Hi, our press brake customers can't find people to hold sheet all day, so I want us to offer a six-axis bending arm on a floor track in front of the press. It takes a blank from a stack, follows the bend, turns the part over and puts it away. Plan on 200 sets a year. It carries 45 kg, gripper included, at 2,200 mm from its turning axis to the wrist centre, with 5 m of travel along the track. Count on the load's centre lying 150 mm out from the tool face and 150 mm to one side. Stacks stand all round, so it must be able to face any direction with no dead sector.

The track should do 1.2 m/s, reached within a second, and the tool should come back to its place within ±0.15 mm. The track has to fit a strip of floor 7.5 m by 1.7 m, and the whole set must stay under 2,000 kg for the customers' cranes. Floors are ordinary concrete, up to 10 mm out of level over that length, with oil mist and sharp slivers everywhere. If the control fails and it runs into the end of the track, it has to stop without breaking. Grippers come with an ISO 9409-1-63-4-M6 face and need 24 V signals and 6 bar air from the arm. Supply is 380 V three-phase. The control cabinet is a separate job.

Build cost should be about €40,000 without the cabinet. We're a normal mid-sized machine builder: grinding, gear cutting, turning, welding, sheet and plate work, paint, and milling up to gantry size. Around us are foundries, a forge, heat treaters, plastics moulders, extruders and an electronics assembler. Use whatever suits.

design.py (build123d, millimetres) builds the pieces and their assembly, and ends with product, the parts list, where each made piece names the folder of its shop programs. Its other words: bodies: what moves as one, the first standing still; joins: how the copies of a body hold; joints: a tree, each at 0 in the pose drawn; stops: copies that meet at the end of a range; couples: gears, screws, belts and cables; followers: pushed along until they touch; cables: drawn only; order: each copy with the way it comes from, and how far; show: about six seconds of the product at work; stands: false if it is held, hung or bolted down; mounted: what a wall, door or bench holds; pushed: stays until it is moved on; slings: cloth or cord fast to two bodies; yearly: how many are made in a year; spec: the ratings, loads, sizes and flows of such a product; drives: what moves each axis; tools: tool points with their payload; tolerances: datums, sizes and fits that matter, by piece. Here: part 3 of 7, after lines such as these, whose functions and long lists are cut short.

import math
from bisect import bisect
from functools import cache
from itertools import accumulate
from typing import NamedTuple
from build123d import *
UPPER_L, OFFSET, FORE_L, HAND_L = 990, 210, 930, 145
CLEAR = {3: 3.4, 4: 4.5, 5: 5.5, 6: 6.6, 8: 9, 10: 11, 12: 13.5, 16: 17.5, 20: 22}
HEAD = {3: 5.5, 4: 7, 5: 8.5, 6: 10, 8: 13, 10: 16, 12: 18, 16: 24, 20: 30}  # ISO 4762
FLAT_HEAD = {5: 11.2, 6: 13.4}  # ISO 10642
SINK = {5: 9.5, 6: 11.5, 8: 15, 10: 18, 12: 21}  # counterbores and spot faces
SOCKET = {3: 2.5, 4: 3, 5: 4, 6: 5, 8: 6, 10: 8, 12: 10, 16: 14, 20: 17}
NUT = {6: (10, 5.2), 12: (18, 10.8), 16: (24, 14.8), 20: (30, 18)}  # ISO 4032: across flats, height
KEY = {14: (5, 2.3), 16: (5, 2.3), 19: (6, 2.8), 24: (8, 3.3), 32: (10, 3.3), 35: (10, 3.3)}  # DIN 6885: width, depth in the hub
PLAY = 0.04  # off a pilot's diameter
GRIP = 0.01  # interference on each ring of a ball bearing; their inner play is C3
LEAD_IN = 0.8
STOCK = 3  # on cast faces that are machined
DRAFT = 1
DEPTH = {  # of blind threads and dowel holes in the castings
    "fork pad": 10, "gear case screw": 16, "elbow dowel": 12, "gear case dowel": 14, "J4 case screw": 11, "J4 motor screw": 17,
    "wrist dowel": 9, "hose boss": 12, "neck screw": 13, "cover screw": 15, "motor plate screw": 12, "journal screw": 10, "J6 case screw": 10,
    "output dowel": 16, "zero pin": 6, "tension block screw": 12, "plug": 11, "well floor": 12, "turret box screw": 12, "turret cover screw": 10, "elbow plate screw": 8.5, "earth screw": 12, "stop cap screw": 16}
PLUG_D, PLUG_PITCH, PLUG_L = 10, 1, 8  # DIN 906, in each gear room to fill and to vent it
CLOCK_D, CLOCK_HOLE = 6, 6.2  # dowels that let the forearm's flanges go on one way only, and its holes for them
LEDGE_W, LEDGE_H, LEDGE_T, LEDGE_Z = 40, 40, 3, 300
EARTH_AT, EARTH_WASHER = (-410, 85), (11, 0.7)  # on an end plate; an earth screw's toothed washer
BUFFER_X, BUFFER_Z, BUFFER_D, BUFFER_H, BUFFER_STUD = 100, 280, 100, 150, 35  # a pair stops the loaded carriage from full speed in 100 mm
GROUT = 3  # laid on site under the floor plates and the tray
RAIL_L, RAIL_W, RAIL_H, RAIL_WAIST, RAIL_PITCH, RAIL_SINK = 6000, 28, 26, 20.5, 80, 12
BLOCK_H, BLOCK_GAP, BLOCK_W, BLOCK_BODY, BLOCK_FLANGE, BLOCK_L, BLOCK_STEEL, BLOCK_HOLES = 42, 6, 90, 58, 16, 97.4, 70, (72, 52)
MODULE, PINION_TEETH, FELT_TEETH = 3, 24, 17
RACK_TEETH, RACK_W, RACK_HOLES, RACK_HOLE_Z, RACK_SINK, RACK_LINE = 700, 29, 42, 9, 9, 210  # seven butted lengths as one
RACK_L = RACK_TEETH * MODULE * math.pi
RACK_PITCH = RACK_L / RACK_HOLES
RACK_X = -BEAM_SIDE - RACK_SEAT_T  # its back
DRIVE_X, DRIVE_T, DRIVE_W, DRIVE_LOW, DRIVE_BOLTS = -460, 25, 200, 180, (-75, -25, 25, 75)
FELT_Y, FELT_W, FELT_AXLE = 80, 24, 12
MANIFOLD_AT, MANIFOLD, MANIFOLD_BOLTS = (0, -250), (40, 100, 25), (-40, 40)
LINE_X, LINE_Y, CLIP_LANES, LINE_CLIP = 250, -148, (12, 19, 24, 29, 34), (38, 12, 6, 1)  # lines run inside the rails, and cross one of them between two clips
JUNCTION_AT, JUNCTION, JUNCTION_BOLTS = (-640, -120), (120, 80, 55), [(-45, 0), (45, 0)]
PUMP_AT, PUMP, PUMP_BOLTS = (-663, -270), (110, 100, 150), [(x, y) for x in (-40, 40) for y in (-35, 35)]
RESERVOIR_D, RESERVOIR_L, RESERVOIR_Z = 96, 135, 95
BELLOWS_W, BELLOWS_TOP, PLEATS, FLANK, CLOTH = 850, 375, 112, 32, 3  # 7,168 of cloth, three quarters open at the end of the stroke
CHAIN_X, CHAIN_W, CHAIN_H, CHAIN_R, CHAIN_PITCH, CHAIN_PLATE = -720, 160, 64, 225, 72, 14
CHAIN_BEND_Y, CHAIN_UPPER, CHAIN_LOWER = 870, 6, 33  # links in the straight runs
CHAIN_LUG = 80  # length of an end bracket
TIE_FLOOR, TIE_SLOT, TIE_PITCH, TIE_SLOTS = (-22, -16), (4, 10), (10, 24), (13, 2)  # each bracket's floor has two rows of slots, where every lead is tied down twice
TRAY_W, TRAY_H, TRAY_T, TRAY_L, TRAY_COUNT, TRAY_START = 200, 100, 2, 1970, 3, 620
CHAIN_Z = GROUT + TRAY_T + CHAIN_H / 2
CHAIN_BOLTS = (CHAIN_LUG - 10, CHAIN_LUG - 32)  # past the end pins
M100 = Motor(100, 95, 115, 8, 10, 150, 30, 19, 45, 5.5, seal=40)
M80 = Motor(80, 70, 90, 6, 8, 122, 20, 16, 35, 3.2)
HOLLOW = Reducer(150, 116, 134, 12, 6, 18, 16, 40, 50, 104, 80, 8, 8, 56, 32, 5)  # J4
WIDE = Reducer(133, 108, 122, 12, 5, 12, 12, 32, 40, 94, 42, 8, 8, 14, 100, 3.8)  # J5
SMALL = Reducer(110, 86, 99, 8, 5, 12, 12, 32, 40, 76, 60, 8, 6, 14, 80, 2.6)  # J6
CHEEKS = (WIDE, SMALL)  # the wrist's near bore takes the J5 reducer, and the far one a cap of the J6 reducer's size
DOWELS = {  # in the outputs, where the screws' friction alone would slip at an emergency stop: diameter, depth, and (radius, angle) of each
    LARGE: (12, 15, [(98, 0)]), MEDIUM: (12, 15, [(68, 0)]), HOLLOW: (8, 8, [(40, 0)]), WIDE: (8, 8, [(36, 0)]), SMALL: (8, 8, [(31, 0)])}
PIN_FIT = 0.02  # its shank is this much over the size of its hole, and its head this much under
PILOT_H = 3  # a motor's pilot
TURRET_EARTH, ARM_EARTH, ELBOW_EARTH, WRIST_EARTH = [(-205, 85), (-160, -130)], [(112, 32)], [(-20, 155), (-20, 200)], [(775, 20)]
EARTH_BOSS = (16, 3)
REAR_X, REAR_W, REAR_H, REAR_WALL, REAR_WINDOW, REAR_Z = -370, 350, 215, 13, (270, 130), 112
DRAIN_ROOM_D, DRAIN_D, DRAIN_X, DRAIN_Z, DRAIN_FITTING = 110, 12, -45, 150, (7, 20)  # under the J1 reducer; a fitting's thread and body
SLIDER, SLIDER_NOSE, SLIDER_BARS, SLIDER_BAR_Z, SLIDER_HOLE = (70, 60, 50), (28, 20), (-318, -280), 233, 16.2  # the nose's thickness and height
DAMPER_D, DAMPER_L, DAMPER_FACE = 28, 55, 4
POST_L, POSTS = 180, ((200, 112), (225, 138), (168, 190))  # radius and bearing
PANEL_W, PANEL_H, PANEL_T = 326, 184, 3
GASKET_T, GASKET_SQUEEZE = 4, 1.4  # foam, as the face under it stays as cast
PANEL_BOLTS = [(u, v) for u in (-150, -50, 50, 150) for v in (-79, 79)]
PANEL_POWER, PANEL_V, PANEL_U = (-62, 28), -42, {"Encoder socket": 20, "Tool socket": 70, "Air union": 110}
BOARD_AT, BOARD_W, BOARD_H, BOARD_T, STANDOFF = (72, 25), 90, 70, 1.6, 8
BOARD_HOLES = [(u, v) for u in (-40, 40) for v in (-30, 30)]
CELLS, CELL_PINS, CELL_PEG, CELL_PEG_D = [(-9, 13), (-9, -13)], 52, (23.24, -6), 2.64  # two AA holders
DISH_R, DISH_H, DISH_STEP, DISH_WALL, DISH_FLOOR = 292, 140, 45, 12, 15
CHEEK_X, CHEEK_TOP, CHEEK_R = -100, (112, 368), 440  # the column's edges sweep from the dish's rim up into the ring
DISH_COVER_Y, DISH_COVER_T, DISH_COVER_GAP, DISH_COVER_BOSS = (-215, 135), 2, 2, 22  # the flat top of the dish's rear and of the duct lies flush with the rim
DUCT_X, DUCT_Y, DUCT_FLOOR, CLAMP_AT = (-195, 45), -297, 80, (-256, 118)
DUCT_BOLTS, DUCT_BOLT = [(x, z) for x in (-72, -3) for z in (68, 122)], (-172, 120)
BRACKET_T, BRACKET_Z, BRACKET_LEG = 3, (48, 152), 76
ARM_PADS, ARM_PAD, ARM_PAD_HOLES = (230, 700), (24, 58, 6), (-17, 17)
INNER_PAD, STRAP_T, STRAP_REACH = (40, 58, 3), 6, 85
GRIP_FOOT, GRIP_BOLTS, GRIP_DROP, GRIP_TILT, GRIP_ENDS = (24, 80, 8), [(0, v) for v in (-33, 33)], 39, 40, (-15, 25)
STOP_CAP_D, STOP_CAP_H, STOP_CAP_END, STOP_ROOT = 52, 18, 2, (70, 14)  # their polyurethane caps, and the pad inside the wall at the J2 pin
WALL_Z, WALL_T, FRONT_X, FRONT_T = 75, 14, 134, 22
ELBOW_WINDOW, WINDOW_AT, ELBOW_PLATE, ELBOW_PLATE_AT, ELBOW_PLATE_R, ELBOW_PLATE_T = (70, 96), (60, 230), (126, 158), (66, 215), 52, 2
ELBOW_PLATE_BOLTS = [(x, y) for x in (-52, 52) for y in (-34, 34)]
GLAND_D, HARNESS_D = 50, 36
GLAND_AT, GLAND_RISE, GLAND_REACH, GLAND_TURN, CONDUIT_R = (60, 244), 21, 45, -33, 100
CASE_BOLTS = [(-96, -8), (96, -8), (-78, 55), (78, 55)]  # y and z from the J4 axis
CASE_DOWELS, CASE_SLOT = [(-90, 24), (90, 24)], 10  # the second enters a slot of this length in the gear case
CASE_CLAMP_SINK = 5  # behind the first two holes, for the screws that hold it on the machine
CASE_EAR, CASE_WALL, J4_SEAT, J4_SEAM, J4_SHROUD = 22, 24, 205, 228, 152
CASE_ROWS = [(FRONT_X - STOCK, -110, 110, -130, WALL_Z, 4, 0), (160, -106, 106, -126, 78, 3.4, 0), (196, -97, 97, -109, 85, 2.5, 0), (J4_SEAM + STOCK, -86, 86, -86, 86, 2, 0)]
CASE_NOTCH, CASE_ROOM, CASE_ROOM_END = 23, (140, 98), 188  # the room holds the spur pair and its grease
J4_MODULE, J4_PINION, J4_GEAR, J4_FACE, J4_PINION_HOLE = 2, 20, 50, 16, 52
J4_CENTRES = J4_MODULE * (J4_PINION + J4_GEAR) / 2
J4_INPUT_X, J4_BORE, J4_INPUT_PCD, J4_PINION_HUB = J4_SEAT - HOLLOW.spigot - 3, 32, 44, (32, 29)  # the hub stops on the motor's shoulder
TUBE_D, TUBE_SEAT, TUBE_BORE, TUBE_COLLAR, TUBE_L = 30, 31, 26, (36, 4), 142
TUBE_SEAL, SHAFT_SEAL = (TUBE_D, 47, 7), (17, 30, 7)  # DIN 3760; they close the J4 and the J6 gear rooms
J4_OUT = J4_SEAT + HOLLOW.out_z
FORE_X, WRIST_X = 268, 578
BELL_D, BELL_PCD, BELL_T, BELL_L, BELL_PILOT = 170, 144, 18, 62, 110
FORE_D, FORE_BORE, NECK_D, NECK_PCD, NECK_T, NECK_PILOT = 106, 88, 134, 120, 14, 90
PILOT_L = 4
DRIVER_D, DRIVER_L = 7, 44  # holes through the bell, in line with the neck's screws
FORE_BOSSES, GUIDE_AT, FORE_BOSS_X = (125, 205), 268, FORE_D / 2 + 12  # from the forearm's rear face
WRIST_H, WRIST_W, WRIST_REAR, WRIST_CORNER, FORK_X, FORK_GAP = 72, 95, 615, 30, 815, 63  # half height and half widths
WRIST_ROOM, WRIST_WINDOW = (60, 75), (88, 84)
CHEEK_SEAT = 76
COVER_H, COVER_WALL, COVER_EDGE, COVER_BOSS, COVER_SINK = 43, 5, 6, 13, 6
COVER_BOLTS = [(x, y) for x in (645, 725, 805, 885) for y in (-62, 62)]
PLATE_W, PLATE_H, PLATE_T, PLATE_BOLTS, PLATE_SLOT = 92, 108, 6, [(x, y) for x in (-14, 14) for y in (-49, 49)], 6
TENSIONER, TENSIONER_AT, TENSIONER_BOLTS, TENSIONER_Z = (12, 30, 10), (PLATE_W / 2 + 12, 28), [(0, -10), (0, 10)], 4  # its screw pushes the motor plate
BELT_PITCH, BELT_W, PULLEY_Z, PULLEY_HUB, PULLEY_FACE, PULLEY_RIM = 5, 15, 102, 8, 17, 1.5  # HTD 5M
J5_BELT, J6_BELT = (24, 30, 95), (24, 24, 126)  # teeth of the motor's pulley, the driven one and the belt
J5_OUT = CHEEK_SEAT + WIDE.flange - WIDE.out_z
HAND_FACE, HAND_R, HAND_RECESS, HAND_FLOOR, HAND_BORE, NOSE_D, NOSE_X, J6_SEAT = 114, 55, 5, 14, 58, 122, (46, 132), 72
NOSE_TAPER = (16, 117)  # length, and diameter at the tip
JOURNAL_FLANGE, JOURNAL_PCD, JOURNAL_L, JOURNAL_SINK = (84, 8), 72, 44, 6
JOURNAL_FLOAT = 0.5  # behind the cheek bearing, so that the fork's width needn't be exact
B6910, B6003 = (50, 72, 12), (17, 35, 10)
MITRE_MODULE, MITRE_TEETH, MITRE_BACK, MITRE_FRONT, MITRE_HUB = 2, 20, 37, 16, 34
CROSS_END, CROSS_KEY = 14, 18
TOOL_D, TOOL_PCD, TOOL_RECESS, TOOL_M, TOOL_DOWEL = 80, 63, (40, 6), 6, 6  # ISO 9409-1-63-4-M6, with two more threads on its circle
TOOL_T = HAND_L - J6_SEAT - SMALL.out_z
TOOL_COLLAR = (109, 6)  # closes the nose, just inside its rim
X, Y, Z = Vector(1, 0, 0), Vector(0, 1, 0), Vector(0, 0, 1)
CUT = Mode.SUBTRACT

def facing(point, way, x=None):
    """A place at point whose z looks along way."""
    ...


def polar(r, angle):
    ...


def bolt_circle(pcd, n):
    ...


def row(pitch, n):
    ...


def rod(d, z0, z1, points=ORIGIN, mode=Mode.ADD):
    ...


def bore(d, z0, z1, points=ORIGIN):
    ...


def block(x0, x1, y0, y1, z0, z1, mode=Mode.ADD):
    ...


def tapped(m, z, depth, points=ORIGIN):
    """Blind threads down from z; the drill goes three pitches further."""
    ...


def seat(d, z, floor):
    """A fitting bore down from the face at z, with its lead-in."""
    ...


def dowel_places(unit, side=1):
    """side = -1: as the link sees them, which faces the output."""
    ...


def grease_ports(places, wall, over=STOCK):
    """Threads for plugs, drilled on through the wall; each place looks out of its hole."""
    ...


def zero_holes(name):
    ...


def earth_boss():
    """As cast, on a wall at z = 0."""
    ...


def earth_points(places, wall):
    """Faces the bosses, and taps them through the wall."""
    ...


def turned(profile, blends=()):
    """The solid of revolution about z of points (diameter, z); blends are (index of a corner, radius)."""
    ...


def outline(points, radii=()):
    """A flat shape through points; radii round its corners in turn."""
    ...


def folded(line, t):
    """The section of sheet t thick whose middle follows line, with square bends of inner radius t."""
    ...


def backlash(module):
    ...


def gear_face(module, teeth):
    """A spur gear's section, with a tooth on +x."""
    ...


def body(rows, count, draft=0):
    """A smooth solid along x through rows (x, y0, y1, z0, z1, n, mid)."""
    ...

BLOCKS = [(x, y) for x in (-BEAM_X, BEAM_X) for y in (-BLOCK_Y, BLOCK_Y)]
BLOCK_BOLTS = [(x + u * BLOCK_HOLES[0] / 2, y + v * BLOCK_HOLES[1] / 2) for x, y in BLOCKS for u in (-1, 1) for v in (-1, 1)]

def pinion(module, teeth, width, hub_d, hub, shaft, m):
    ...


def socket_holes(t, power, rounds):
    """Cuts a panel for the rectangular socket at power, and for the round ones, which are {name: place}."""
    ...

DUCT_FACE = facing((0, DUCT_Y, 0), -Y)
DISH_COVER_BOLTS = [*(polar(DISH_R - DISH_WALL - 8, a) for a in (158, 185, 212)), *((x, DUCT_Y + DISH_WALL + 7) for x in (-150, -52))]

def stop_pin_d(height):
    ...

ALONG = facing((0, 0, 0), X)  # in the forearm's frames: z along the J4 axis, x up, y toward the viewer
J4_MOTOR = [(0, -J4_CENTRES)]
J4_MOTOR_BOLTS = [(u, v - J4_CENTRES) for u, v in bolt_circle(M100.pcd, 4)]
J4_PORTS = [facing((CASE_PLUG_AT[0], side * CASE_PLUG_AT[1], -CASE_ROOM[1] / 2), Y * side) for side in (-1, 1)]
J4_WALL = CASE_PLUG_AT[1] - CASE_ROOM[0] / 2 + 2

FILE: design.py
@cache
def gear_case_casting():
    front, floor = J4_SEAM + STOCK, FRONT_X + CASE_WALL + STOCK
    shroud, pocket = J4_SHROUD - 2 * STOCK, HOLLOW.body_d - 2 * STOCK
    with BuildPart() as case:
        add(body(CASE_ROWS, 9))
        with Locations(ALONG):
            add(turned(((0, floor), (pocket - 3, floor), (pocket, J4_SEAT + STOCK), (shroud - 1, J4_SEAT + STOCK), (shroud, front + 1), (0, front + 1))), mode=CUT)
            bore(J4_PINION_HOLE - 2 * STOCK, FRONT_X - 2 * STOCK, floor + 1, J4_MOTOR)
        with BuildSketch(Plane(ALONG).offset(floor)), Locations((0, -CASE_ROOM[1] / 2)):
            RectangleRounded(*CASE_ROOM, 40)
        extrude(amount=CASE_ROOM_END - floor, mode=CUT)
        for u, v in CASE_BOLTS:  # notches for the screws' heads
            with BuildSketch(Plane(ALONG).offset(FRONT_X + CASE_EAR + 2)), Locations(Pos(u, v) * Rot(0, 0, math.degrees(math.atan2(v, u))) * Pos(CASE_NOTCH)):
                SlotCenterToCenter(2 * CASE_NOTCH, CASE_NOTCH)
            extrude(amount=J4_SEAM - FRONT_X, taper=-DRAFT, mode=CUT)
    return case.part


def make_gear_case():
    """Carries the J4 motor, its spur pair and the hollow reducer; x runs from J3."""
    # Spur pair and reducer share one fill of grease. The flanges of motor, reducer and output are set in liquid gasket, and a lip seal runs on the cable tube
    with BuildPart() as case:
        add(gear_case_casting())
        with Locations(ALONG):
            bore(300, FRONT_X - 2 * STOCK, FRONT_X)
            bore(300, J4_SEAM, J4_SEAM + 2 * STOCK)
            bore(J4_SHROUD, J4_SEAT, J4_SEAM)
            seat(HOLLOW.body_d, J4_SEAT, FRONT_X + CASE_WALL)
            tapped(HOLLOW.m, J4_SEAT, DEPTH["J4 case screw"], bolt_circle(HOLLOW.pcd, HOLLOW.n))
            bore(TUBE_SEAT, FRONT_X, J4_SEAT)
            bore(J4_PINION_HOLE, FRONT_X, CASE_ROOM_END - 1, J4_MOTOR)
            bore(CLEAR[10], FRONT_X, J4_SEAM, CASE_BOLTS)
            bore(SINK[10], FRONT_X + CASE_EAR, J4_SEAM, CASE_BOLTS)
            bore(SINK[8], FRONT_X, FRONT_X + CASE_CLAMP_SINK, CASE_BOLTS[:2])
            bore(8, FRONT_X, FRONT_X + DEPTH["gear case dowel"], CASE_DOWELS[:1])  # H7
        with BuildSketch(Plane(ALONG).offset(FRONT_X)), Locations(CASE_DOWELS[1]):
            SlotOverall(CASE_SLOT, 8)  # H7 wide
        extrude(amount=DEPTH["gear case dowel"], mode=CUT)
        with Locations(facing((FRONT_X, 0, 0), -X)):
            with Locations((0, J4_CENTRES)):
                seat(M100.pilot, 0, -PILOT_H - 1)
            tapped(M100.m, 0, DEPTH["J4 motor screw"], [(u, -v) for u, v in J4_MOTOR_BOLTS])
        grease_ports(J4_PORTS, J4_WALL, 2 * STOCK)
        zero_holes("Gear case")
    return case.part


FORE_LENGTH = WRIST_X - FORE_X
BELL_BOLTS, BELL_DOWEL, NECK_DOWEL = [polar(BELL_PCD / 2, 45 * k) for k in range(8)], [polar(BELL_PCD / 2, 22.5)], [(NECK_PCD / 2, 0)]


@cache
def forearm_casting():
    """z = 0 is the rear face, and x is up."""
    neck, end, s = FORE_LENGTH - NECK_T, FORE_LENGTH + PILOT_L + STOCK, STOCK
    with BuildPart() as tube:
        add(turned((
            (BELL_PILOT - 2 * s, -s - 1), (BELL_D + s, -s), (BELL_D + s, BELL_T - 4), (BELL_D - 4, BELL_T), (FORE_D + 6, BELL_L), (FORE_D, BELL_L + 110), (FORE_D, neck - 2), (NECK_D + 2 * s, neck - 1),
            (NECK_D + 2 * s, FORE_LENGTH + s), (NECK_PILOT + 2 * s, FORE_LENGTH + s + 1), (NECK_PILOT + 2 * s, end), (FORE_BORE - 14, end + 1), (FORE_BORE - 14, neck), (FORE_BORE, neck - 25),
            (FORE_BORE, BELL_L + 10), (BELL_PILOT - 2 * s, BELL_T + 12)), ((4, 40), (14, 40))))
        with BuildSketch(Plane.XY.offset(BELL_T)), PolarLocations(BELL_PCD / 2 + 15, len(BELL_BOLTS)):  # pockets for the screw heads
            SlotCenterToCenter(30, 17)
        extrude(amount=BELL_L, mode=CUT)
        with BuildSketch(Plane.XY.offset(DRIVER_L)), PolarLocations(NECK_PCD / 2 + 10, 8, 22.5):  # the driver's holes come out on a level floor
            SlotCenterToCenter(20, DRIVER_D + 2)
        extrude(amount=BELL_L, mode=CUT)
        with Locations([facing((0, 0, z), X) for z in (*FORE_BOSSES, GUIDE_AT)]):  # bosses for hose clamps
            add(turned(((0, FORE_BORE / 2 + 2), (26, FORE_BORE / 2 + 2), (22, FORE_BOSS_X), (0, FORE_BOSS_X))))
    return tube.part


def make_forearm():
    neck = FORE_LENGTH - NECK_T
    with BuildPart() as tube:
        add(forearm_casting())
        bore(2 * BELL_D, -3 * STOCK, 0)
        add(turned(((BELL_D, -1), (2 * BELL_D, -1), (2 * BELL_D, BELL_T), (BELL_D, BELL_T))), mode=CUT)
        with Locations(facing((0, 0, 0), -Z)):
            seat(BELL_PILOT, 0, -PILOT_L - 2)
        add(turned((
            (0, FORE_LENGTH + PILOT_L), (NECK_PILOT - PLAY, FORE_LENGTH + PILOT_L, LEAD_IN), (NECK_PILOT - PLAY, FORE_LENGTH), (NECK_D, FORE_LENGTH), (NECK_D, neck), (FORE_D + 2, neck),
            (FORE_D + 2, neck - 4), (BELL_D, neck - 4), (BELL_D, FORE_LENGTH + 20), (0, FORE_LENGTH + 20))), mode=CUT)
        bore(CLEAR[8], 0, BELL_T, BELL_BOLTS)
        bore(DRIVER_D, 0, DRIVER_L, bolt_circle(NECK_PCD, 8))
        bore(CLOCK_HOLE, 0, DEPTH["wrist dowel"], BELL_DOWEL)
        bore(CLOCK_HOLE, neck, FORE_LENGTH, NECK_DOWEL)
        bore(CLEAR[6], neck, FORE_LENGTH, bolt_circle(NECK_PCD, 8))
        with Locations([facing((0, 0, z), X) for z in (*FORE_BOSSES, GUIDE_AT)]):
            tapped(6, FORE_BOSS_X, DEPTH["hose boss"])
    return tube.part


def belt_centres(small, large, teeth):
    free = (teeth - (small + large) / 2) * BELT_PITCH
    return (free + math.sqrt(free**2 - 8 * ((large - small) * BELT_PITCH / (2 * math.pi)) ** 2)) / 4


SIDES = (Location(), Rot(180, 0, 0))  # the wrist's near (J5) and far (J6) side, z outward
MOTOR_X = (FORE_L - belt_centres(*J5_BELT), FORE_L - belt_centres(*J6_BELT))
WRIST_POINTS = [SIDES[1] * facing((x, y, WRIST_ROOM[1] - EARTH_BOSS[1]), -Z, -X) for x, y in WRIST_EARTH]
TENSIONER_SCREWS = [(TENSIONER_AT[0] + u, TENSIONER_AT[1] + v) for u, v in TENSIONER_BOLTS]  # from a motor's axis


def wrist_outline(inset=0):
    rear, half = WRIST_REAR + inset, WRIST_H - inset
    with BuildSketch() as shape:
        with BuildLine():
            FilletPolyline((FORE_L, half), (rear, half), (rear, -half), (FORE_L, -half), radius=WRIST_CORNER - inset)
            ThreePointArc((FORE_L, -half), (FORE_L + half, 0), (FORE_L, half))
        make_face()
    return shape.face()


@cache
def wrist_casting():
    """x runs from J3."""
    (high, wide), side, neck = WRIST_ROOM, WRIST_W + STOCK, NECK_D / 2
    with BuildPart() as wrist:
        extrude(wrist_outline(), side, both=True)
        add(body([(WRIST_X - STOCK, -neck, neck, -neck, neck, 2, 0), (WRIST_X + 10, -neck, neck, -neck - 2, neck + 2, 2.1, 0), (WRIST_REAR - 4, -neck - 2, neck + 2, 10 - WRIST_W, WRIST_W - 10, 3, 0), (WRIST_REAR + 32, 1 - WRIST_H, WRIST_H - 1, 2 - WRIST_W, WRIST_W - 2, 5, 0)], 9))
        with BuildSketch(Plane.XZ), Locations((FORK_X + 150, 0)):
            RectangleRounded(300, 2 * FORK_GAP, 12)
        extrude(amount=WRIST_H + 1, both=True, mode=CUT)
        with BuildSketch(Plane.YZ.offset(WRIST_REAR + 12)):
            RectangleRounded(2 * high, 2 * wide, 20)
        extrude(amount=FORK_X - WRIST_REAR - 22, mode=CUT)
        with Locations(ALONG):
            add(turned(((0, WRIST_X - 4), (NECK_PILOT - 2 * STOCK, WRIST_X - 4), (NECK_PILOT - 2 * STOCK, WRIST_X + 22), (2 * high - 6, WRIST_X + 38), (2 * high - 6, WRIST_REAR + 13), (0, WRIST_REAR + 13))), mode=CUT)
        add([at * Pos(0, 0, -EARTH_BOSS[1]) * earth_boss() for at in WRIST_POINTS])
        for turn, x, unit in zip(SIDES, MOTOR_X, CHEEKS):
            with BuildSketch(Plane(turn * Pos(x, 0, wide - 10))):
                RectangleRounded(*WRIST_WINDOW, 4)
            extrude(amount=side, mode=CUT)
            with Locations(turn * Pos(FORE_L)):
                bore(unit.body_d - 2 * STOCK, FORK_GAP - 1, side + 1)
                bore(unit.flange_d - 2 * STOCK, CHEEK_SEAT + STOCK, side + 1)
    return wrist.part


def make_wrist_housing():
    with BuildPart() as wrist:
        add(wrist_casting())
        with Locations(facing((WRIST_X, 0, 0), -X)):
            bore(2 * NECK_D, 0, 2 * STOCK)
            seat(NECK_PILOT, 0, -PILOT_L - 2)
            tapped(6, 0, DEPTH["neck screw"], bolt_circle(NECK_PCD, 8))
            bore(CLOCK_D, -DEPTH["wrist dowel"], 0, NECK_DOWEL)  # H7
        for turn, x, unit in zip(SIDES, MOTOR_X, CHEEKS):
            with Locations(turn):
                block(WRIST_X, FORE_L + 100, -100, 100, WRIST_W, WRIST_W + 2 * STOCK, CUT)
                tapped(5, WRIST_W, DEPTH["cover screw"], COVER_BOLTS)
                tapped(5, WRIST_W, DEPTH["motor plate screw"], [(x + u, v) for u, v in PLATE_BOLTS])
                tapped(4, WRIST_W, DEPTH["tension block screw"], [(x + u, v) for u, v in TENSIONER_SCREWS])
                with Locations((FORE_L, 0)):
                    bore(unit.flange_d + 1, CHEEK_SEAT, WRIST_W)
                    seat(unit.body_d, CHEEK_SEAT, FORK_GAP - 1)
                    bore(unit.m, FORK_GAP - 1, CHEEK_SEAT, bolt_circle(unit.pcd, unit.n))  # M5
        earth_points(WRIST_POINTS, WRIST_W - WRIST_ROOM[1])
        zero_holes("Wrist housing")
    return wrist.part


@cache
def wrist_cover_casting():
    """z = 0 is the rim."""
    with BuildPart() as cover:
        extrude(Pos(0, 0, -STOCK) * wrist_outline(), COVER_H + STOCK, taper=DRAFT)
        fillet(cover.faces().sort_by(Axis.Z)[-1].edges(), COVER_EDGE)
        with BuildPart(mode=CUT) as room:
            extrude(Pos(0, 0, -STOCK) * wrist_outline(COVER_WALL), COVER_H + STOCK - COVER_WALL, taper=DRAFT)
            fillet(room.faces().sort_by(Axis.Z)[-1].edges(), 3)
            with BuildSketch(Plane.XY.offset(-STOCK)):  # the screws' bosses, which run into the wall
                with Locations([Pos(x, y) * Rot(0, 0, math.degrees(math.atan2(y, max(x - FORE_L, 0)))) * Pos(COVER_BOSS / 2) for x, y in COVER_BOLTS]):
                    SlotCenterToCenter(COVER_BOSS, COVER_BOSS)
            extrude(amount=COVER_H, mode=CUT)
    return cover.part


def make_wrist_cover():
    with BuildPart() as cover:
        add(wrist_cover_casting())
        block(WRIST_X, FORE_L + 100, -100, 100, -2 * STOCK, 0, CUT)
        bore(CLEAR[5], 0, COVER_H, COVER_BOLTS)
        bore(SINK[5], COVER_H - COVER_SINK, COVER_H, COVER_BOLTS)
    return cover.part


HAND_FAR = facing((0, 0, -J5_OUT), -Z)
HAND_PORTS, HAND_WALL = [facing((0, side * (HAND_R - 0.5), 0), Y * side) for side in (-1, 1)], HAND_R - HAND_BORE / 2 + 1

@cache
def hand_casting():
    """The origin is the wrist centre; x points to the tool, z along J5."""
    (rear, front), near, s = NOSE_X, J5_OUT + HAND_RECESS, STOCK
    with BuildPart() as hand:
        add(turned(((0, -J5_OUT - s - 1), (2 * HAND_R, -J5_OUT - s + 1), (2 * HAND_R, near + s - 1), (0, near + s + 1)), ((1, 5), (2, 5))))
        with Locations(ALONG):
            add(turned(((0, 12), (2 * J5_OUT - 8, 12), (2 * J5_OUT - 2, rear), (NOSE_D, rear + 16), (NOSE_D, front - NOSE_TAPER[0]), (NOSE_TAPER[1], front + s), (0, front + s + 2)), ((3, 10), (4, 40))))
            bore(SMALL.flange_d - 2 * s, J6_SEAT + s, front + 3 * s)
            bore(SMALL.body_d - 2 * s, J6_SEAT - SMALL.spigot - 2 + s, front)
            bore(HAND_BORE - 8, 0, front)
        bore(HAND_BORE - 2 * s, -J5_OUT - 3 * s, J5_OUT - HAND_FLOOR - s)
    return hand.part


def make_hand():
    # The mitre pair runs in grease. Journal and both reducers are set in liquid gasket, and a lip seal on the cross shaft keeps the belt dry
    near = J5_OUT + HAND_RECESS
    with BuildPart() as hand:
        add(hand_casting())
        bore(HAND_FACE, near, near + 3 * STOCK)
        seat(WIDE.out_d, near, J5_OUT)
        bore(CLEAR[WIDE.out_m], 0, J5_OUT, bolt_circle(WIDE.out_pcd, WIDE.out_n))
        bore(DOWELS[WIDE][0], J5_OUT - DEPTH["wrist dowel"], J5_OUT, dowel_places(WIDE, -1))  # H7
        grease_ports(HAND_PORTS, HAND_WALL)
        zero_holes("Hand")
        with Locations(HAND_FAR):
            bore(2 * NOSE_X[0], 0, 3 * STOCK)
            seat(HAND_BORE, 0, HAND_FLOOR - 2 * J5_OUT)
            tapped(5, 0, DEPTH["journal screw"], bolt_circle(JOURNAL_PCD, 6))
        with Locations(ALONG):
            bore(2 * NOSE_D, NOSE_X[1], NOSE_X[1] + 3 * STOCK)
            bore(SMALL.flange_d + 1, J6_SEAT, NOSE_X[1])
            seat(SMALL.body_d, J6_SEAT, J6_SEAT - SMALL.spigot - 2)
            tapped(SMALL.m, J6_SEAT, DEPTH["J6 case screw"], bolt_circle(SMALL.pcd, SMALL.n))
    return hand.part


# ======== The arm's turned pieces: outlines as (diameter, z, edge break) ========
J4_DRIVE_PINION = (J4_MODULE, J4_PINION, J4_FACE + 2, *J4_PINION_HUB, M100.shaft)
J4_TIP = J4_MODULE * (J4_GEAR + 2)
J4_GEAR_PILOT, J4_FLANGE_BORE, J4_FLANGE_THREAD, TOOL_PILOT, TOOL_THREAD, TOOL_DOWEL_DEPTH = 2, 40, 19, 3, 12, 10
J4_GEAR_BLANK = ((J4_BORE, -J4_FACE, 0.5), (J4_TIP, -J4_FACE), (J4_TIP, 0), (HOLLOW.in_d + 14, 0), (HOLLOW.in_d + 14, J4_GEAR_PILOT, 0.5), (HOLLOW.in_d, J4_GEAR_PILOT, 0.5), (HOLLOW.in_d, 0), (J4_BORE, 0))
J4_FLANGE_T = FORE_X - J4_OUT
J4_SEAL_Z = J4_FLANGE_T + PILOT_L - TUBE_SEAL[2] - 1
J4_FLANGE = (
    (HOLLOW.body_d + 6, J4_SEAM + 2 - J4_OUT, 1), (BELL_D, J4_SEAM + 2 - J4_OUT, 1), (BELL_D, J4_FLANGE_T, 1), (BELL_PILOT - PLAY, J4_FLANGE_T), (BELL_PILOT - PLAY, J4_FLANGE_T + PILOT_L, LEAD_IN),
    (TUBE_SEAL[1], J4_FLANGE_T + PILOT_L, LEAD_IN), (TUBE_SEAL[1], J4_SEAL_Z), (J4_FLANGE_BORE, J4_SEAL_Z), (J4_FLANGE_BORE, 0), (HOLLOW.out_d, 0), (HOLLOW.out_d, -PILOT_L, LEAD_IN), (HOLLOW.body_d + 6, -PILOT_L))
J4_FLANGE_GRIP = 11  # under the heads of its screws
CABLE_TUBE = ((TUBE_BORE, -TUBE_COLLAR[1], 1), (TUBE_COLLAR[0], -TUBE_COLLAR[1], 0.5), (TUBE_COLLAR[0], 0), (TUBE_SEAT + 0.05, 0), (TUBE_SEAT + 0.05, CASE_WALL - 2), (TUBE_D, CASE_WALL), (TUBE_D, TUBE_L - 3), (TUBE_D - 2, TUBE_L), (TUBE_BORE, TUBE_L, 0.5))
JOURNAL_SHOULDER = CHEEK_SEAT - B6910[2] - J5_OUT - JOURNAL_FLOAT
SHAFT_SEAT, CHEEK_BEARING_SEAT = B6003[1] - GRIP, B6910[1] - GRIP
SHAFT_SEAL_Z = JOURNAL_L - B6003[2] - SHAFT_SEAL[2] - 1
JOURNAL = (
    (SHAFT_SEAT, -JOURNAL_SINK, 0.5), (HAND_BORE - PLAY, -JOURNAL_SINK, LEAD_IN), (HAND_BORE - PLAY, 0), (JOURNAL_FLANGE[0], 0, 0.5), (JOURNAL_FLANGE[0], JOURNAL_FLANGE[1], 0.5), (B6910[0] + 6, JOURNAL_FLANGE[1]),
    (B6910[0] + 6, JOURNAL_SHOULDER), (B6910[0] + GRIP, JOURNAL_SHOULDER), (B6910[0] + GRIP, JOURNAL_L, LEAD_IN), (SHAFT_SEAT, JOURNAL_L, 0.5), (SHAFT_SEAT, JOURNAL_L - B6003[2]), (SHAFT_SEAL[1], JOURNAL_L - B6003[2], 0.5),
    (SHAFT_SEAL[1], SHAFT_SEAL_Z), (SHAFT_SEAL[1] - 3, SHAFT_SEAL_Z), (SHAFT_SEAL[1] - 3, SHAFT_SEAL_Z - 3), (B6003[1] - 4, SHAFT_SEAL_Z - 3), (B6003[1] - 4, B6003[2] - JOURNAL_SINK), (SHAFT_SEAT, B6003[2] - JOURNAL_SINK))
BEARING_CAP = ((CHEEK_BEARING_SEAT, -B6910[2], LEAD_IN), (SMALL.body_d - PLAY, -B6910[2], LEAD_IN), (SMALL.body_d - PLAY, 0), (SMALL.flange_d, 0, 0.5), (SMALL.flange_d, SMALL.flange, 0.5), (B6910[1] - 6, SMALL.flange, 0.5), (B6910[1] - 6, 0), (CHEEK_BEARING_SEAT, 0))
PULLEY_L = PULLEY_HUB + PULLEY_FACE + 2 * PULLEY_RIM
CROSS_COLLAR, CLIP_Z = J5_OUT - JOURNAL_SINK, J5_OUT + JOURNAL_L  # the cross shaft's z runs from the wrist centre
CLIP_GROOVE = (16.2, 1.1)  # DIN 471, 17
CROSS_SHAFT = (
    (0, MITRE_FRONT), (CROSS_END - 0.02, MITRE_FRONT, 0.5), (CROSS_END - 0.02, MITRE_BACK), (21, MITRE_BACK, 0.3), (21, CROSS_COLLAR, 0.3), (B6003[0] + GRIP, CROSS_COLLAR), (B6003[0] + GRIP, PULLEY_Z, 0.5),
    (CROSS_END - 0.02, PULLEY_Z), (CROSS_END - 0.02, PULLEY_Z + PULLEY_L, 0.5), (0, PULLEY_Z + PULLEY_L))
CROSS_KEYS = (MITRE_BACK - 1 - CROSS_KEY / 2, PULLEY_Z + 1 + CROSS_KEY / 2)
TOOL_COLLAR_Z = NOSE_X[1] - 2 - J6_SEAT - SMALL.out_z
TOOL_HUB_D = SMALL.out_d + 10
TOOL_FLANGE = (
    (0, 0), (SMALL.out_d, 0), (SMALL.out_d, -TOOL_PILOT, LEAD_IN), (TOOL_HUB_D, -TOOL_PILOT, 0.5), (TOOL_HUB_D, TOOL_COLLAR_Z - TOOL_COLLAR[1]), (TOOL_COLLAR[0], TOOL_COLLAR_Z - TOOL_COLLAR[1], 0.5),
    (TOOL_COLLAR[0], TOOL_COLLAR_Z, 0.5), (TOOL_D - PLAY, TOOL_COLLAR_Z), (TOOL_D - PLAY, TOOL_T, 1), (TOOL_RECESS[0], TOOL_T, LEAD_IN), (TOOL_RECESS[0], TOOL_T - TOOL_RECESS[1]), (0, TOOL_T - TOOL_RECESS[1]))
TOOL_BOLTS, TOOL_PIN = [polar(TOOL_PCD / 2, side * angle) for side in (-1, 1) for angle in (45, 90, 135)], [(-TOOL_PCD / 2, 0)]
TOOL_GRIP = 19


def make_j4_pinion():
    return pinion(*J4_DRIVE_PINION, 5)


def make_j4_gear():
    with BuildPart() as gear:
        add(turned(J4_GEAR_BLANK))
        extrude(Face(Wire.make_circle(J4_TIP), [gear_face(J4_MODULE, J4_GEAR).outer_wire()]), J4_FACE, dir=-Z, mode=CUT)
        bore(CLEAR[4], -J4_FACE, 0, bolt_circle(J4_INPUT_PCD, 6))
    return gear.part


def make_j4_flange():
    with BuildPart() as flange:
        add(turned(J4_FLANGE))
        bore(CLEAR[HOLLOW.out_m], 0, J4_FLANGE_T, bolt_circle(HOLLOW.out_pcd, HOLLOW.out_n))
        bore(SINK[HOLLOW.out_m], J4_FLANGE_GRIP, J4_FLANGE_T + PILOT_L, bolt_circle(HOLLOW.out_pcd, HOLLOW.out_n))
        tapped(8, J4_FLANGE_T, J4_FLANGE_THREAD, BELL_BOLTS)
        bore(DOWELS[HOLLOW][0], 0, DEPTH["wrist dowel"], dowel_places(HOLLOW))  # H7
        bore(CLOCK_D, J4_FLANGE_T - DEPTH["wrist dowel"], J4_FLANGE_T, BELL_DOWEL)  # H7
        zero_holes("J4 flange")
    return flange.part


def make_cable_tube():
    with BuildPart() as tube:
        add(turned(CABLE_TUBE))
    return tube.part


def make_hand_journal():
    with BuildPart() as journal:
        add(turned(JOURNAL))
        bore(CLEAR[5], 0, JOURNAL_FLANGE[1], bolt_circle(JOURNAL_PCD, 6))
    return journal.part


def make_bearing_cap():
    with BuildPart() as cap:
        add(turned(BEARING_CAP))
        bore(CLEAR[SMALL.m], 0, SMALL.flange, bolt_circle(SMALL.pcd, SMALL.n))
    return cap.part


KEY_W = KEY[CROSS_END][0]
KEY_FLOOR = CROSS_END / 2 - 3


def make_cross_shaft():
    with BuildPart() as shaft:
        add(turned(CROSS_SHAFT))
        add(turned(((CLIP_GROOVE[0], CLIP_Z), (20, CLIP_Z), (20, CLIP_Z + CLIP_GROOVE[1]), (CLIP_GROOVE[0], CLIP_Z + CLIP_GROOVE[1]))), mode=CUT)
        with BuildSketch(Plane.YZ.offset(KEY_FLOOR)), Locations([(0, z) for z in CROSS_KEYS]):
            SlotOverall(CROSS_KEY, KEY_W, rotation=90)
        extrude(amount=KEY_W, mode=CUT)
    return shaft.part


def make_tool_flange():
    with BuildPart() as flange:
        add(turned(TOOL_FLANGE))
        bore(CLEAR[SMALL.out_m], 0, TOOL_T, bolt_circle(SMALL.out_pcd, SMALL.out_n))
        bore(SINK[SMALL.out_m], TOOL_GRIP, TOOL_T, bolt_circle(SMALL.out_pcd, SMALL.out_n))
        bore(DOWELS[SMALL][0], 0, DEPTH["wrist dowel"], dowel_places(SMALL))  # H7
        zero_holes("Tool flange")
        tapped(TOOL_M, TOOL_T, TOOL_THREAD, TOOL_BOLTS)
        bore(TOOL_DOWEL, TOOL_T - TOOL_DOWEL_DEPTH, TOOL_T, TOOL_PIN)  # H7
    return flange.part


# ======== The arm's sheet pieces and board ========
BOARD_STANDOFFS = [(BOARD_AT[0] + u, BOARD_AT[1] + v) for u, v in BOARD_HOLES]
STANDOFF_D = 4.2
PANEL_HOLES = {name: (u, PANEL_V) for name, u in PANEL_U.items()}


def make_connector_panel():
    with BuildPart() as panel:
        with BuildSketch():
            RectangleRounded(PANEL_W, PANEL_H, 12)
        extrude(amount=PANEL_T)
        bore(CLEAR[6], 0, PANEL_T, PANEL_BOLTS)
        socket_holes(PANEL_T, PANEL_POWER, PANEL_HOLES)
        bore(STANDOFF_D, 0, PANEL_T, BOARD_STANDOFFS)
    return panel.part


def make_panel_gasket():
    with BuildPart() as gasket:
        with BuildSketch():
            RectangleRounded(PANEL_W, PANEL_H, 12)
            RectangleRounded(*REAR_WINDOW, 16, mode=CUT)
        extrude(amount=GASKET_T)
        bore(CLEAR[6], 0, GASKET_T, PANEL_BOLTS)
    return gasket.part


def make_battery_board():
    with BuildPart() as board:
        Box(BOARD_W, BOARD_H, BOARD_T, align=(Align.CENTER, Align.CENTER, Align.MIN))
        bore(3.2, 0, BOARD_T, BOARD_HOLES)
        bore(CELL_PEG_D, 0, BOARD_T, [(x + side * CELL_PEG[0], y + side * CELL_PEG[1]) for x, y in CELLS for side in (-1, 1)])
    return board.part


CLAMP_X = DUCT_X[1] + 5


def make_cable_bracket():
    """Screwed on the turret's duct; its leg carries the harness gland. In the turret's frame."""
    y, (low, top) = DUCT_Y - BRACKET_T / 2, BRACKET_Z
    with BuildPart() as bracket:
        extrude(Pos(0, 0, low) * folded([(DUCT_X[0], y), (CLAMP_X + BRACKET_T / 2, y), (CLAMP_X + BRACKET_T / 2, y + BRACKET_LEG)], BRACKET_T), top - low)
        block(DUCT_X[1] - 6, 100, DUCT_Y - 10, 0, 0, DUCT_FLOOR + 2, CUT)
        with Locations(DUCT_FACE):
            bore(CLEAR[6], 0, BRACKET_T, DUCT_BOLTS)
            bore(CLEAR[10], 0, BRACKET_T, [DUCT_BOLT])
        with Locations(facing((CLAMP_X, *CLAMP_AT), X)):
            bore(GLAND_D - 5.5, 0, BRACKET_T)
    return bracket.part


STRAP_HOLES = [*((0, y) for y in ARM_PAD_HOLES), *((STRAP_REACH + u, v) for u, v in GRIP_BOLTS)]


def make_turret_cover():
    """Keeps hands, oil and slivers from the terminal box and its plugs."""
    (near, far), inset = DISH_COVER_Y, DISH_WALL + DISH_COVER_GAP
    rear, front = CHEEK_X - DISH_COVER_GAP, DUCT_X[1] - inset
    with BuildPart() as cover:
        with BuildSketch():
            Circle(DISH_R - inset)
            add(outline([(DUCT_X[0] + inset, DUCT_Y + inset), (front, DUCT_Y + inset), (front, 0), (DUCT_X[0] + inset, 0)], (8,)))
            add(outline([(front, near), (rear, near), (rear, far), (-2 * DISH_R, far), (-2 * DISH_R, 2 * DUCT_Y), (front, 2 * DUCT_Y)], (10, 40, 20)), mode=Mode.INTERSECT)
        extrude(amount=DISH_COVER_T)
        bore(CLEAR[5], 0, DISH_COVER_T, DISH_COVER_BOLTS)
    return cover.part


def make_clamp_bracket():
    """The origin lies under the upper arm's pad, and x points to the nearer pocket."""
    (root, narrow), (reach, wide) = (v / 2 for v in INNER_PAD[:2]), (v / 2 for v in GRIP_FOOT[:2])
    half = [(-root, narrow), (STRAP_REACH - reach, wide), (STRAP_REACH + reach, wide)]
    with BuildPart() as bracket:
        extrude(outline(half + [(x, -y) for x, y in half[::-1]], (8, 0, 5, 5, 0, 8)), STRAP_T)
        bore(6, 0, STRAP_T, STRAP_HOLES)  # M6
    return bracket.part


def make_elbow_plate():
    with BuildPart() as plate:
        with BuildSketch():
            RectangleRounded(*ELBOW_PLATE, ELBOW_PLATE_R)
        extrude(amount=ELBOW_PLATE_T)
        bore(CLEAR[5], 0, ELBOW_PLATE_T, ELBOW_PLATE_BOLTS)
        bore(GLAND_D - 5.5, 0, ELBOW_PLATE_T, [(GLAND_AT[0] - ELBOW_PLATE_AT[0], GLAND_AT[1] - ELBOW_PLATE_AT[1])])
    return plate.part


def make_motor_plate():
    """Slides on its slots to tension a belt."""
    with BuildPart() as plate:
        with BuildSketch():
            RectangleRounded(PLATE_W, PLATE_H, 22)
            Circle(M80.pilot / 2, mode=CUT)
            with Locations(PLATE_BOLTS):
                SlotCenterToCenter(PLATE_SLOT, CLEAR[5], mode=CUT)
        extrude(amount=PLATE_T)
        bore(M80.m, 0, PLATE_T, bolt_circle(M80.pcd, 4))  # M6
    return plate.part


def make_tension_block():
    with BuildPart() as lug:
        Box(*TENSIONER, align=(Align.CENTER, Align.CENTER, Align.MIN))
        bore(CLEAR[4], 0, TENSIONER[2], TENSIONER_BOLTS)
        with Locations(facing((0, 0, TENSIONER_Z), X)):
            bore(4, -TENSIONER[0], TENSIONER[0])  # M4
    return lug.part


# ======== Bought pieces ========
def hexagon(flats, z0, z1, mode=Mode.ADD):
    extrude(Pos(0, 0, z0) * outline([polar(flats / math.sqrt(3), a) for a in range(0, 360, 60)]), z1 - z0, dir=Z, mode=mode)


@cache
def standard(name):
    """A standard fastener, by its name."""
    kind, size = name.split()
    m, length = (float(v) for v in (size.lstrip("M") + "x0").split("x")[:2])
    with BuildPart() as part:
        if kind == "ISO4762":
            add(turned(((0, -length), (m, -length), (m, 0), (HEAD[m], 0), (HEAD[m], m, m / 10), (0, m))))
            hexagon(SOCKET[m], 0.45 * m, m, CUT)
        elif kind == "ISO7380":
            add(turned(((0, -length), (m, -length), (m, 0), (1.75 * m, 0), (1.75 * m, 0.1 * m), (1.4 * m, 0.35 * m), (0.8 * m, 0.55 * m), (0, 0.55 * m))))
            hexagon(0.65 * m, 0.15 * m, m, CUT)
        elif kind == "ISO10642":
            add(turned(((0, -length), (m, -length), (m, (m - FLAT_HEAD[m]) / 2), (FLAT_HEAD[m], 0), (0, 0))))
            hexagon(0.65 * m, -0.4 * m, 0, CUT)
        elif kind == "ISO4017":
            rod(m, -length, 0)
            hexagon(NUT[m][0], 0, 0.625 * m)
        elif kind in ("ISO4032", "ISO4035"):
            hexagon(NUT[m][0], 0, NUT[m][1] if kind == "ISO4032" else m / 2)
            bore(m, 0, m)
        elif kind == "ISO4026":
            rod(m, -length, 0)
            hexagon(m / 2, -length / 3, 0, CUT)
        elif kind == "ROD":
            rod(m, -length, 0)
        elif kind == "ISO2338":
            add(turned(((0, 0), (m, 0, m / 10), (m, length, m / 10), (0, length))))
        elif kind == "STANDOFF":
            add(turned(((m, 0), (STANDOFF_D, 0), (STANDOFF_D, length), (m, length))))
    return part.part


def ring(inside, outside, z0, z1):
    with BuildPart() as part:
        rod(outside, z0, z1)
        bore(inside, z0, z1)
    return part.part


def inner_ring(size):
    return ring(size[0], size[0] + 0.32 * (size[1] - size[0]), 0, size[2])


def outer_ring(size):
    """With its balls and seals."""
    return ring(size[0] + 0.32 * (size[1] - size[0]) + 0.1, size[1], 0, size[2])


def make_anchor(m, grip):
    """A concrete anchor with washer and nut, from the floor up; z = 0 is the face that it holds down."""
    with BuildPart() as anchor:
        rod(m, -grip - GROUT, 1.7 * m)
        rod(2 * m - 2, 0, 3)
        hexagon(NUT[m][0], 3, 3 + NUT[m][1])
    return anchor.part


def rail_section(play):
    w, n, h = RAIL_W / 2 + play, RAIL_WAIST / 2 + play, RAIL_H
    half = [(w, -play), (w, h * 0.45), (n, h * 0.58), (n, h * 0.68), (w, h * 0.8), (w, h * 0.95 + play), (w - h * 0.05, h + play)]
    return Plane.XZ * outline(half + [(-u, v) for u, v in half[::-1]])


RAIL_HOLES = row(RAIL_PITCH, round(RAIL_L / RAIL_PITCH))


def make_rail():
    with BuildPart() as rail:
        extrude(rail_section(0), RAIL_L / 2, both=True)
        with Locations([(0, y, RAIL_H) for y in RAIL_HOLES]):
            CounterBoreHole(CLEAR[8] / 2, 7, RAIL_SINK, RAIL_H)
    return rail.part


def make_runner_block():
    with BuildPart() as runner:
        block(-BLOCK_BODY / 2, BLOCK_BODY / 2, -BLOCK_L / 2, BLOCK_L / 2, BLOCK_GAP, BLOCK_H - 2)
        block(-BLOCK_W / 2, BLOCK_W / 2, -BLOCK_STEEL / 2, BLOCK_STEEL / 2, BLOCK_H - BLOCK_FLANGE, BLOCK_H)
        extrude(rail_section(0.1), BLOCK_L, both=True, mode=CUT)
        bore(10, BLOCK_H - BLOCK_FLANGE, BLOCK_H, [(u - BLOCKS[0][0], v - BLOCKS[0][1]) for u, v in BLOCK_BOLTS[:4]])
    return runner.part


def make_rack():
    """Along x; z = 0 is its back, y = 0 its underside."""
    pitch, line, slope = MODULE * math.pi, RACK_W - MODULE, math.tan(math.radians(20))
    tooth = [(side * (pitch / 4 - backlash(MODULE) / 2 - h * slope), line + h) for side, h in ((-1, -1.25 * MODULE), (-1, MODULE), (1, MODULE), (1, -1.25 * MODULE))]
    end = RACK_L / 2 - 0.1
    with BuildPart() as rack:
        extrude(outline([(end, tooth[0][1]), (end, 0), (-end, 0), (-end, tooth[0][1])] + [(x + u, v) for x in row(pitch, RACK_TEETH) for u, v in tooth]), RACK_W)
        with Locations([(x, RACK_HOLE_Z, RACK_W) for x in row(RACK_PITCH, RACK_HOLES)]):
            CounterBoreHole(CLEAR[8] / 2, 7, RACK_SINK, RACK_W)
    return rack.part


def make_buffer():
    with BuildPart() as buffer:
        add(turned(((0, -BUFFER_STUD), (12, -BUFFER_STUD), (12, 0), (BUFFER_D, 0), (BUFFER_D, BUFFER_H, 10), (0, BUFFER_H))))
    return buffer.part


def make_stop_cap():
    """Its end is a steel disc, which takes the screw; z = 0 is the pin's tip."""
    low, high = -STOP_CAP_END, STOP_CAP_H - STOP_CAP_END
    with BuildPart() as cap:
        add(turned(((0, low), (STOP_CAP_D, low, 1.5), (STOP_CAP_D, high), (stop_pin_d(high), high), (stop_pin_d(0), 0), (0, 0))))
        bore(CLEAR[8], low, 0)
    return cap.part


def make_crash_damper():
    """A steel tube that folds, between two end rings; z = 0 is its foot, and the other end has a polyurethane face."""
    with BuildPart() as damper:
        add(turned((
            (SLIDER_HOLE, 0), (DAMPER_D, 0), (DAMPER_D, DAMPER_L, 1), (SLIDER_HOLE, DAMPER_L), (SLIDER_HOLE, DAMPER_L - DAMPER_FACE), (DAMPER_D - 3, DAMPER_L - DAMPER_FACE), (DAMPER_D - 3, 2), (SLIDER_HOLE, 2))))
    return damper.part


def make_drain_fitting():
    thread, long = DRAIN_FITTING
    with BuildPart() as fitting:
        rod(PLUG_D, -thread, 0)
        hexagon(17, 0, long)
        bore(7, -thread, long)
        bore(10, 4, long)
    return fitting.part


def make_shelf_post():
    with BuildPart() as post:
        rod(6, -10, 0)
        hexagon(10, 0, POST_L)
        bore(6, POST_L - 14, POST_L)
    return post.part


def make_lip_seal(d, outside, width):
    """Its open side looks to +z, toward the grease; the lip is drawn as it is moulded, before the shaft spreads it."""
    with BuildPart() as seal:
        add(turned(((d + 2, 0), (outside, 0, 0.5), (outside, width), (outside - 3, width), (outside - 3, 2), (d + 5, 2), (d + 4, width - 1), (d + 1, width - 1), (d - 0.4, width - 2.5), (d + 2, 2))))
    return seal.part


def make_diamond_pin(unit):
    """Its head, from z = 0 up, is relieved along x, and keeps two lands a third of its diameter wide; its shank is round."""
    d, head, _ = DOWELS[unit]
    half = [(d / 6, -d / 2), (0.4 * d, 0), (d / 6, d / 2), (d, d / 2), (d, -d / 2)]
    with BuildPart() as pin:
        add(turned(((0, -head), (d + PIN_FIT, -head, 0.4), (d + PIN_FIT, 0), (d - PIN_FIT, 0), (d - PIN_FIT, head, 0.4), (0, head))))
        for side in (-1, 1):
            extrude(outline([(side * x, y) for x, y in half]), head, dir=Z, mode=CUT)
    return pin.part


def make_grease_plug():
    with BuildPart() as plug:
        rod(PLUG_D, -PLUG_L, 0)
        hexagon(5, -4, 0, CUT)
    return plug.part


def make_line_clip():
    """A saddle with one screw; its strap points along +x."""
    reach, wide, room, t = LINE_CLIP
    with BuildPart() as clip:
        extrude(Plane.XZ * folded([(-6, t / 2), (8, t / 2), (8, room + t / 2), (reach, room + t / 2), (reach, 0)], t), wide / 2, both=True)
        bore(CLEAR[6], 0, t)
    return clip.part


def make_earth_screw():
    """z = 0 is the face of its captive toothed washer."""
    d, t = EARTH_WASHER
    with BuildPart() as screw:
        add(Pos(0, 0, t) * standard("ISO4762 M6x12"))
        rod(d, 0, t)
    return screw.part


def make_earth_lug(t, length, barrel_d):
    """A crimped ring terminal; its lead leaves along +x."""
    with BuildPart() as lug:
        rod(12, 0, t)
        block(0, length / 2 + 1, -3, 3, 0, t)
        with Locations(facing((0, 0, barrel_d / 2 + 0.2), X)):
            rod(barrel_d, length / 2, length)
        bore(6.4, 0, t)
    return lug.part


def make_proximity_switch():
    with BuildPart() as switch:
        rod(12, -50, 0)
    return switch.part


def make_manifold():
    with BuildPart() as manifold:
        Box(*MANIFOLD, align=(Align.CENTER, Align.CENTER, Align.MAX))
        bore(CLEAR[6], -MANIFOLD[2], 0, [(0, v) for v in MANIFOLD_BOLTS])
        with Locations(facing((0, 0, -MANIFOLD[2] / 2), X)):
            rod(9, -MANIFOLD[0] / 2 - 10, MANIFOLD[0] / 2 + 10, [(v, 0) for v in (-20, 0, 20)])
    return manifold.part


def make_pump():
    with BuildPart() as pump:
        Box(*PUMP, align=(Align.CENTER, Align.CENTER, Align.MIN))
        fillet(pump.edges().filter_by(Axis.Y).group_by(Axis.Z)[-1], 30)
        bore(6, 0, 12, PUMP_BOLTS)
    return pump.part


def make_junction_box():
    with BuildPart() as box:
        Box(*JUNCTION, align=(Align.CENTER, Align.CENTER, Align.MIN))
        fillet(box.edges().filter_by(Axis.Z), 6)
        bore(6, 0, 12, JUNCTION_BOLTS)
    return box.part


def make_reservoir():
    with BuildPart() as reservoir:
        add(turned(((0, 0), (RESERVOIR_D - 8, 0), (RESERVOIR_D - 8, RESERVOIR_L), (0, RESERVOIR_L))))
    return reservoir.part


def make_reservoir_cap():
    with BuildPart() as cap:
        add(turned(((RESERVOIR_D - 8, -22), (RESERVOIR_D, -22), (RESERVOIR_D, 14), (0, 18), (0, 0), (RESERVOIR_D - 8, 0)), ((2, 10),)))
    return cap.part


def make_felt_pinion():
    with BuildPart() as felt:
        extrude(gear_face(MODULE, FELT_TEETH), FELT_W)
        bore(FELT_AXLE + 0.1, 0, FELT_W)
    return felt.part


FELT_GAP = RACK_X - 3 - FELT_W - DRIVE_X - DRIVE_T


def make_felt_axle():
    end = FELT_GAP + FELT_W + 0.2
    with BuildPart() as axle:
        add(turned(((0, -14), (8, -14), (8, 0), (18, 0), (18, FELT_GAP - 0.2), (FELT_AXLE, FELT_GAP - 0.2), (FELT_AXLE, end), (18, end), (18, end + 2), (0, end + 2))))
    return axle.part


def make_grommet(d, t):
    with BuildPart() as grommet:
        add(turned(((d - 10, -3, 1), (d + 6, -3, 1), (d + 6, 0), (d, 0), (d, t), (d + 6, t), (d + 6, t + 3, 1), (d - 10, t + 3, 1))))
    return grommet.part


def make_bellows(length):
    """A pleated hood of coated fabric, from y = 0 on; its pleats flatten as it is drawn out."""
    depth = math.sqrt(FLANK**2 - (length / (2 * PLEATS)) ** 2)

    def hood(y, inset):
        x, z, low = BELLOWS_W / 2 - inset, BELLOWS_TOP - inset, LEDGE_Z + 1
        return Wire.make_polygon([(u, y, v) for u, v in ((-x, low), (-x, z), (x, z), (x, low), (x - CLOTH, low), (x - CLOTH, z - CLOTH), (CLOTH - x, z - CLOTH), (CLOTH - x, low))])

    with BuildPart() as bellows:
        add(Solid.make_loft([hood(k * length / (2 * PLEATS), depth * (k % 2)) for k in range(2 * PLEATS + 1)], ruled=True), clean=False)
    return bellows.part


def tie_floor(y, z):
    """The slotted floor of the end bracket whose pin is at y, z."""
    inside = CHAIN_W / 2 - CHAIN_PLATE
    block(-inside, inside, y - CHAIN_LUG, y - 12, z + TIE_FLOOR[0], z + TIE_FLOOR[1])
    with Locations((0, y - CHAIN_LUG + TIE_PITCH[1], z)), GridLocations(*TIE_PITCH, *TIE_SLOTS):
        Box(*TIE_SLOT, CHAIN_H, mode=CUT)


def make_drag_chain():
    """x and y of its sketch are the track's y and z."""
    # Its 49 hinged links are drawn as they lie, in one piece
    bend = round(math.pi / (2 * math.asin(CHAIN_PITCH / (2 * CHAIN_R))))
    arc = [Vector(CHAIN_BEND_Y, CHAIN_Z + CHAIN_R) + Vector(polar(CHAIN_R, 180 * k / bend - 90)) for k in range(bend + 1)]
    pins = [arc[0] - X * CHAIN_PITCH * k for k in range(CHAIN_LOWER, 0, -1)] + arc + [arc[-1] - X * CHAIN_PITCH * (k + 1) for k in range(CHAIN_UPPER)]
    links = [Location((a + b) / 2, math.degrees(math.atan2((b - a).Y, (b - a).X))) for a, b in zip(pins, pins[1:])]
    half, h = CHAIN_W / 2, CHAIN_H / 2
    with BuildSketch() as web:
        with Locations(links):
            Rectangle(CHAIN_PITCH, CHAIN_H - 8)
    with BuildSketch() as cheeks:
        with Locations(pins):
            Circle(h - 0.2)
    with BuildSketch() as bars:
        with Locations(links), Locations((0, h - 6), (0, 6 - h)):
            Rectangle(CHAIN_PITCH / 3, 7)
    with BuildPart() as chain:
        extrude(Plane.YZ * bars.sketch, half - 6, both=True)
        for side in (-1, 1):
            extrude(Plane.YZ.offset(side * (half - CHAIN_PLATE + 1)) * web.sketch, CHAIN_PLATE - 5, dir=X * side)
            extrude(Plane.YZ.offset(side * (half - CHAIN_PLATE)) * cheeks.sketch, CHAIN_PLATE - 1, dir=X * side)
            block(side * (half - CHAIN_PLATE - 2), side * (TRAY_W / 2 - TRAY_T), pins[0].X - CHAIN_LUG, pins[0].X - 12, CHAIN_Z - 22, CHAIN_Z + 22)  # the fixed end bracket
        tie_floor(pins[0].X, CHAIN_Z)
        with Locations(facing((0, 0, 0), X)):
            bore(6, -CHAIN_W, CHAIN_W, [(pins[0].X - u, CHAIN_Z) for u in CHAIN_BOLTS])
    return chain.part
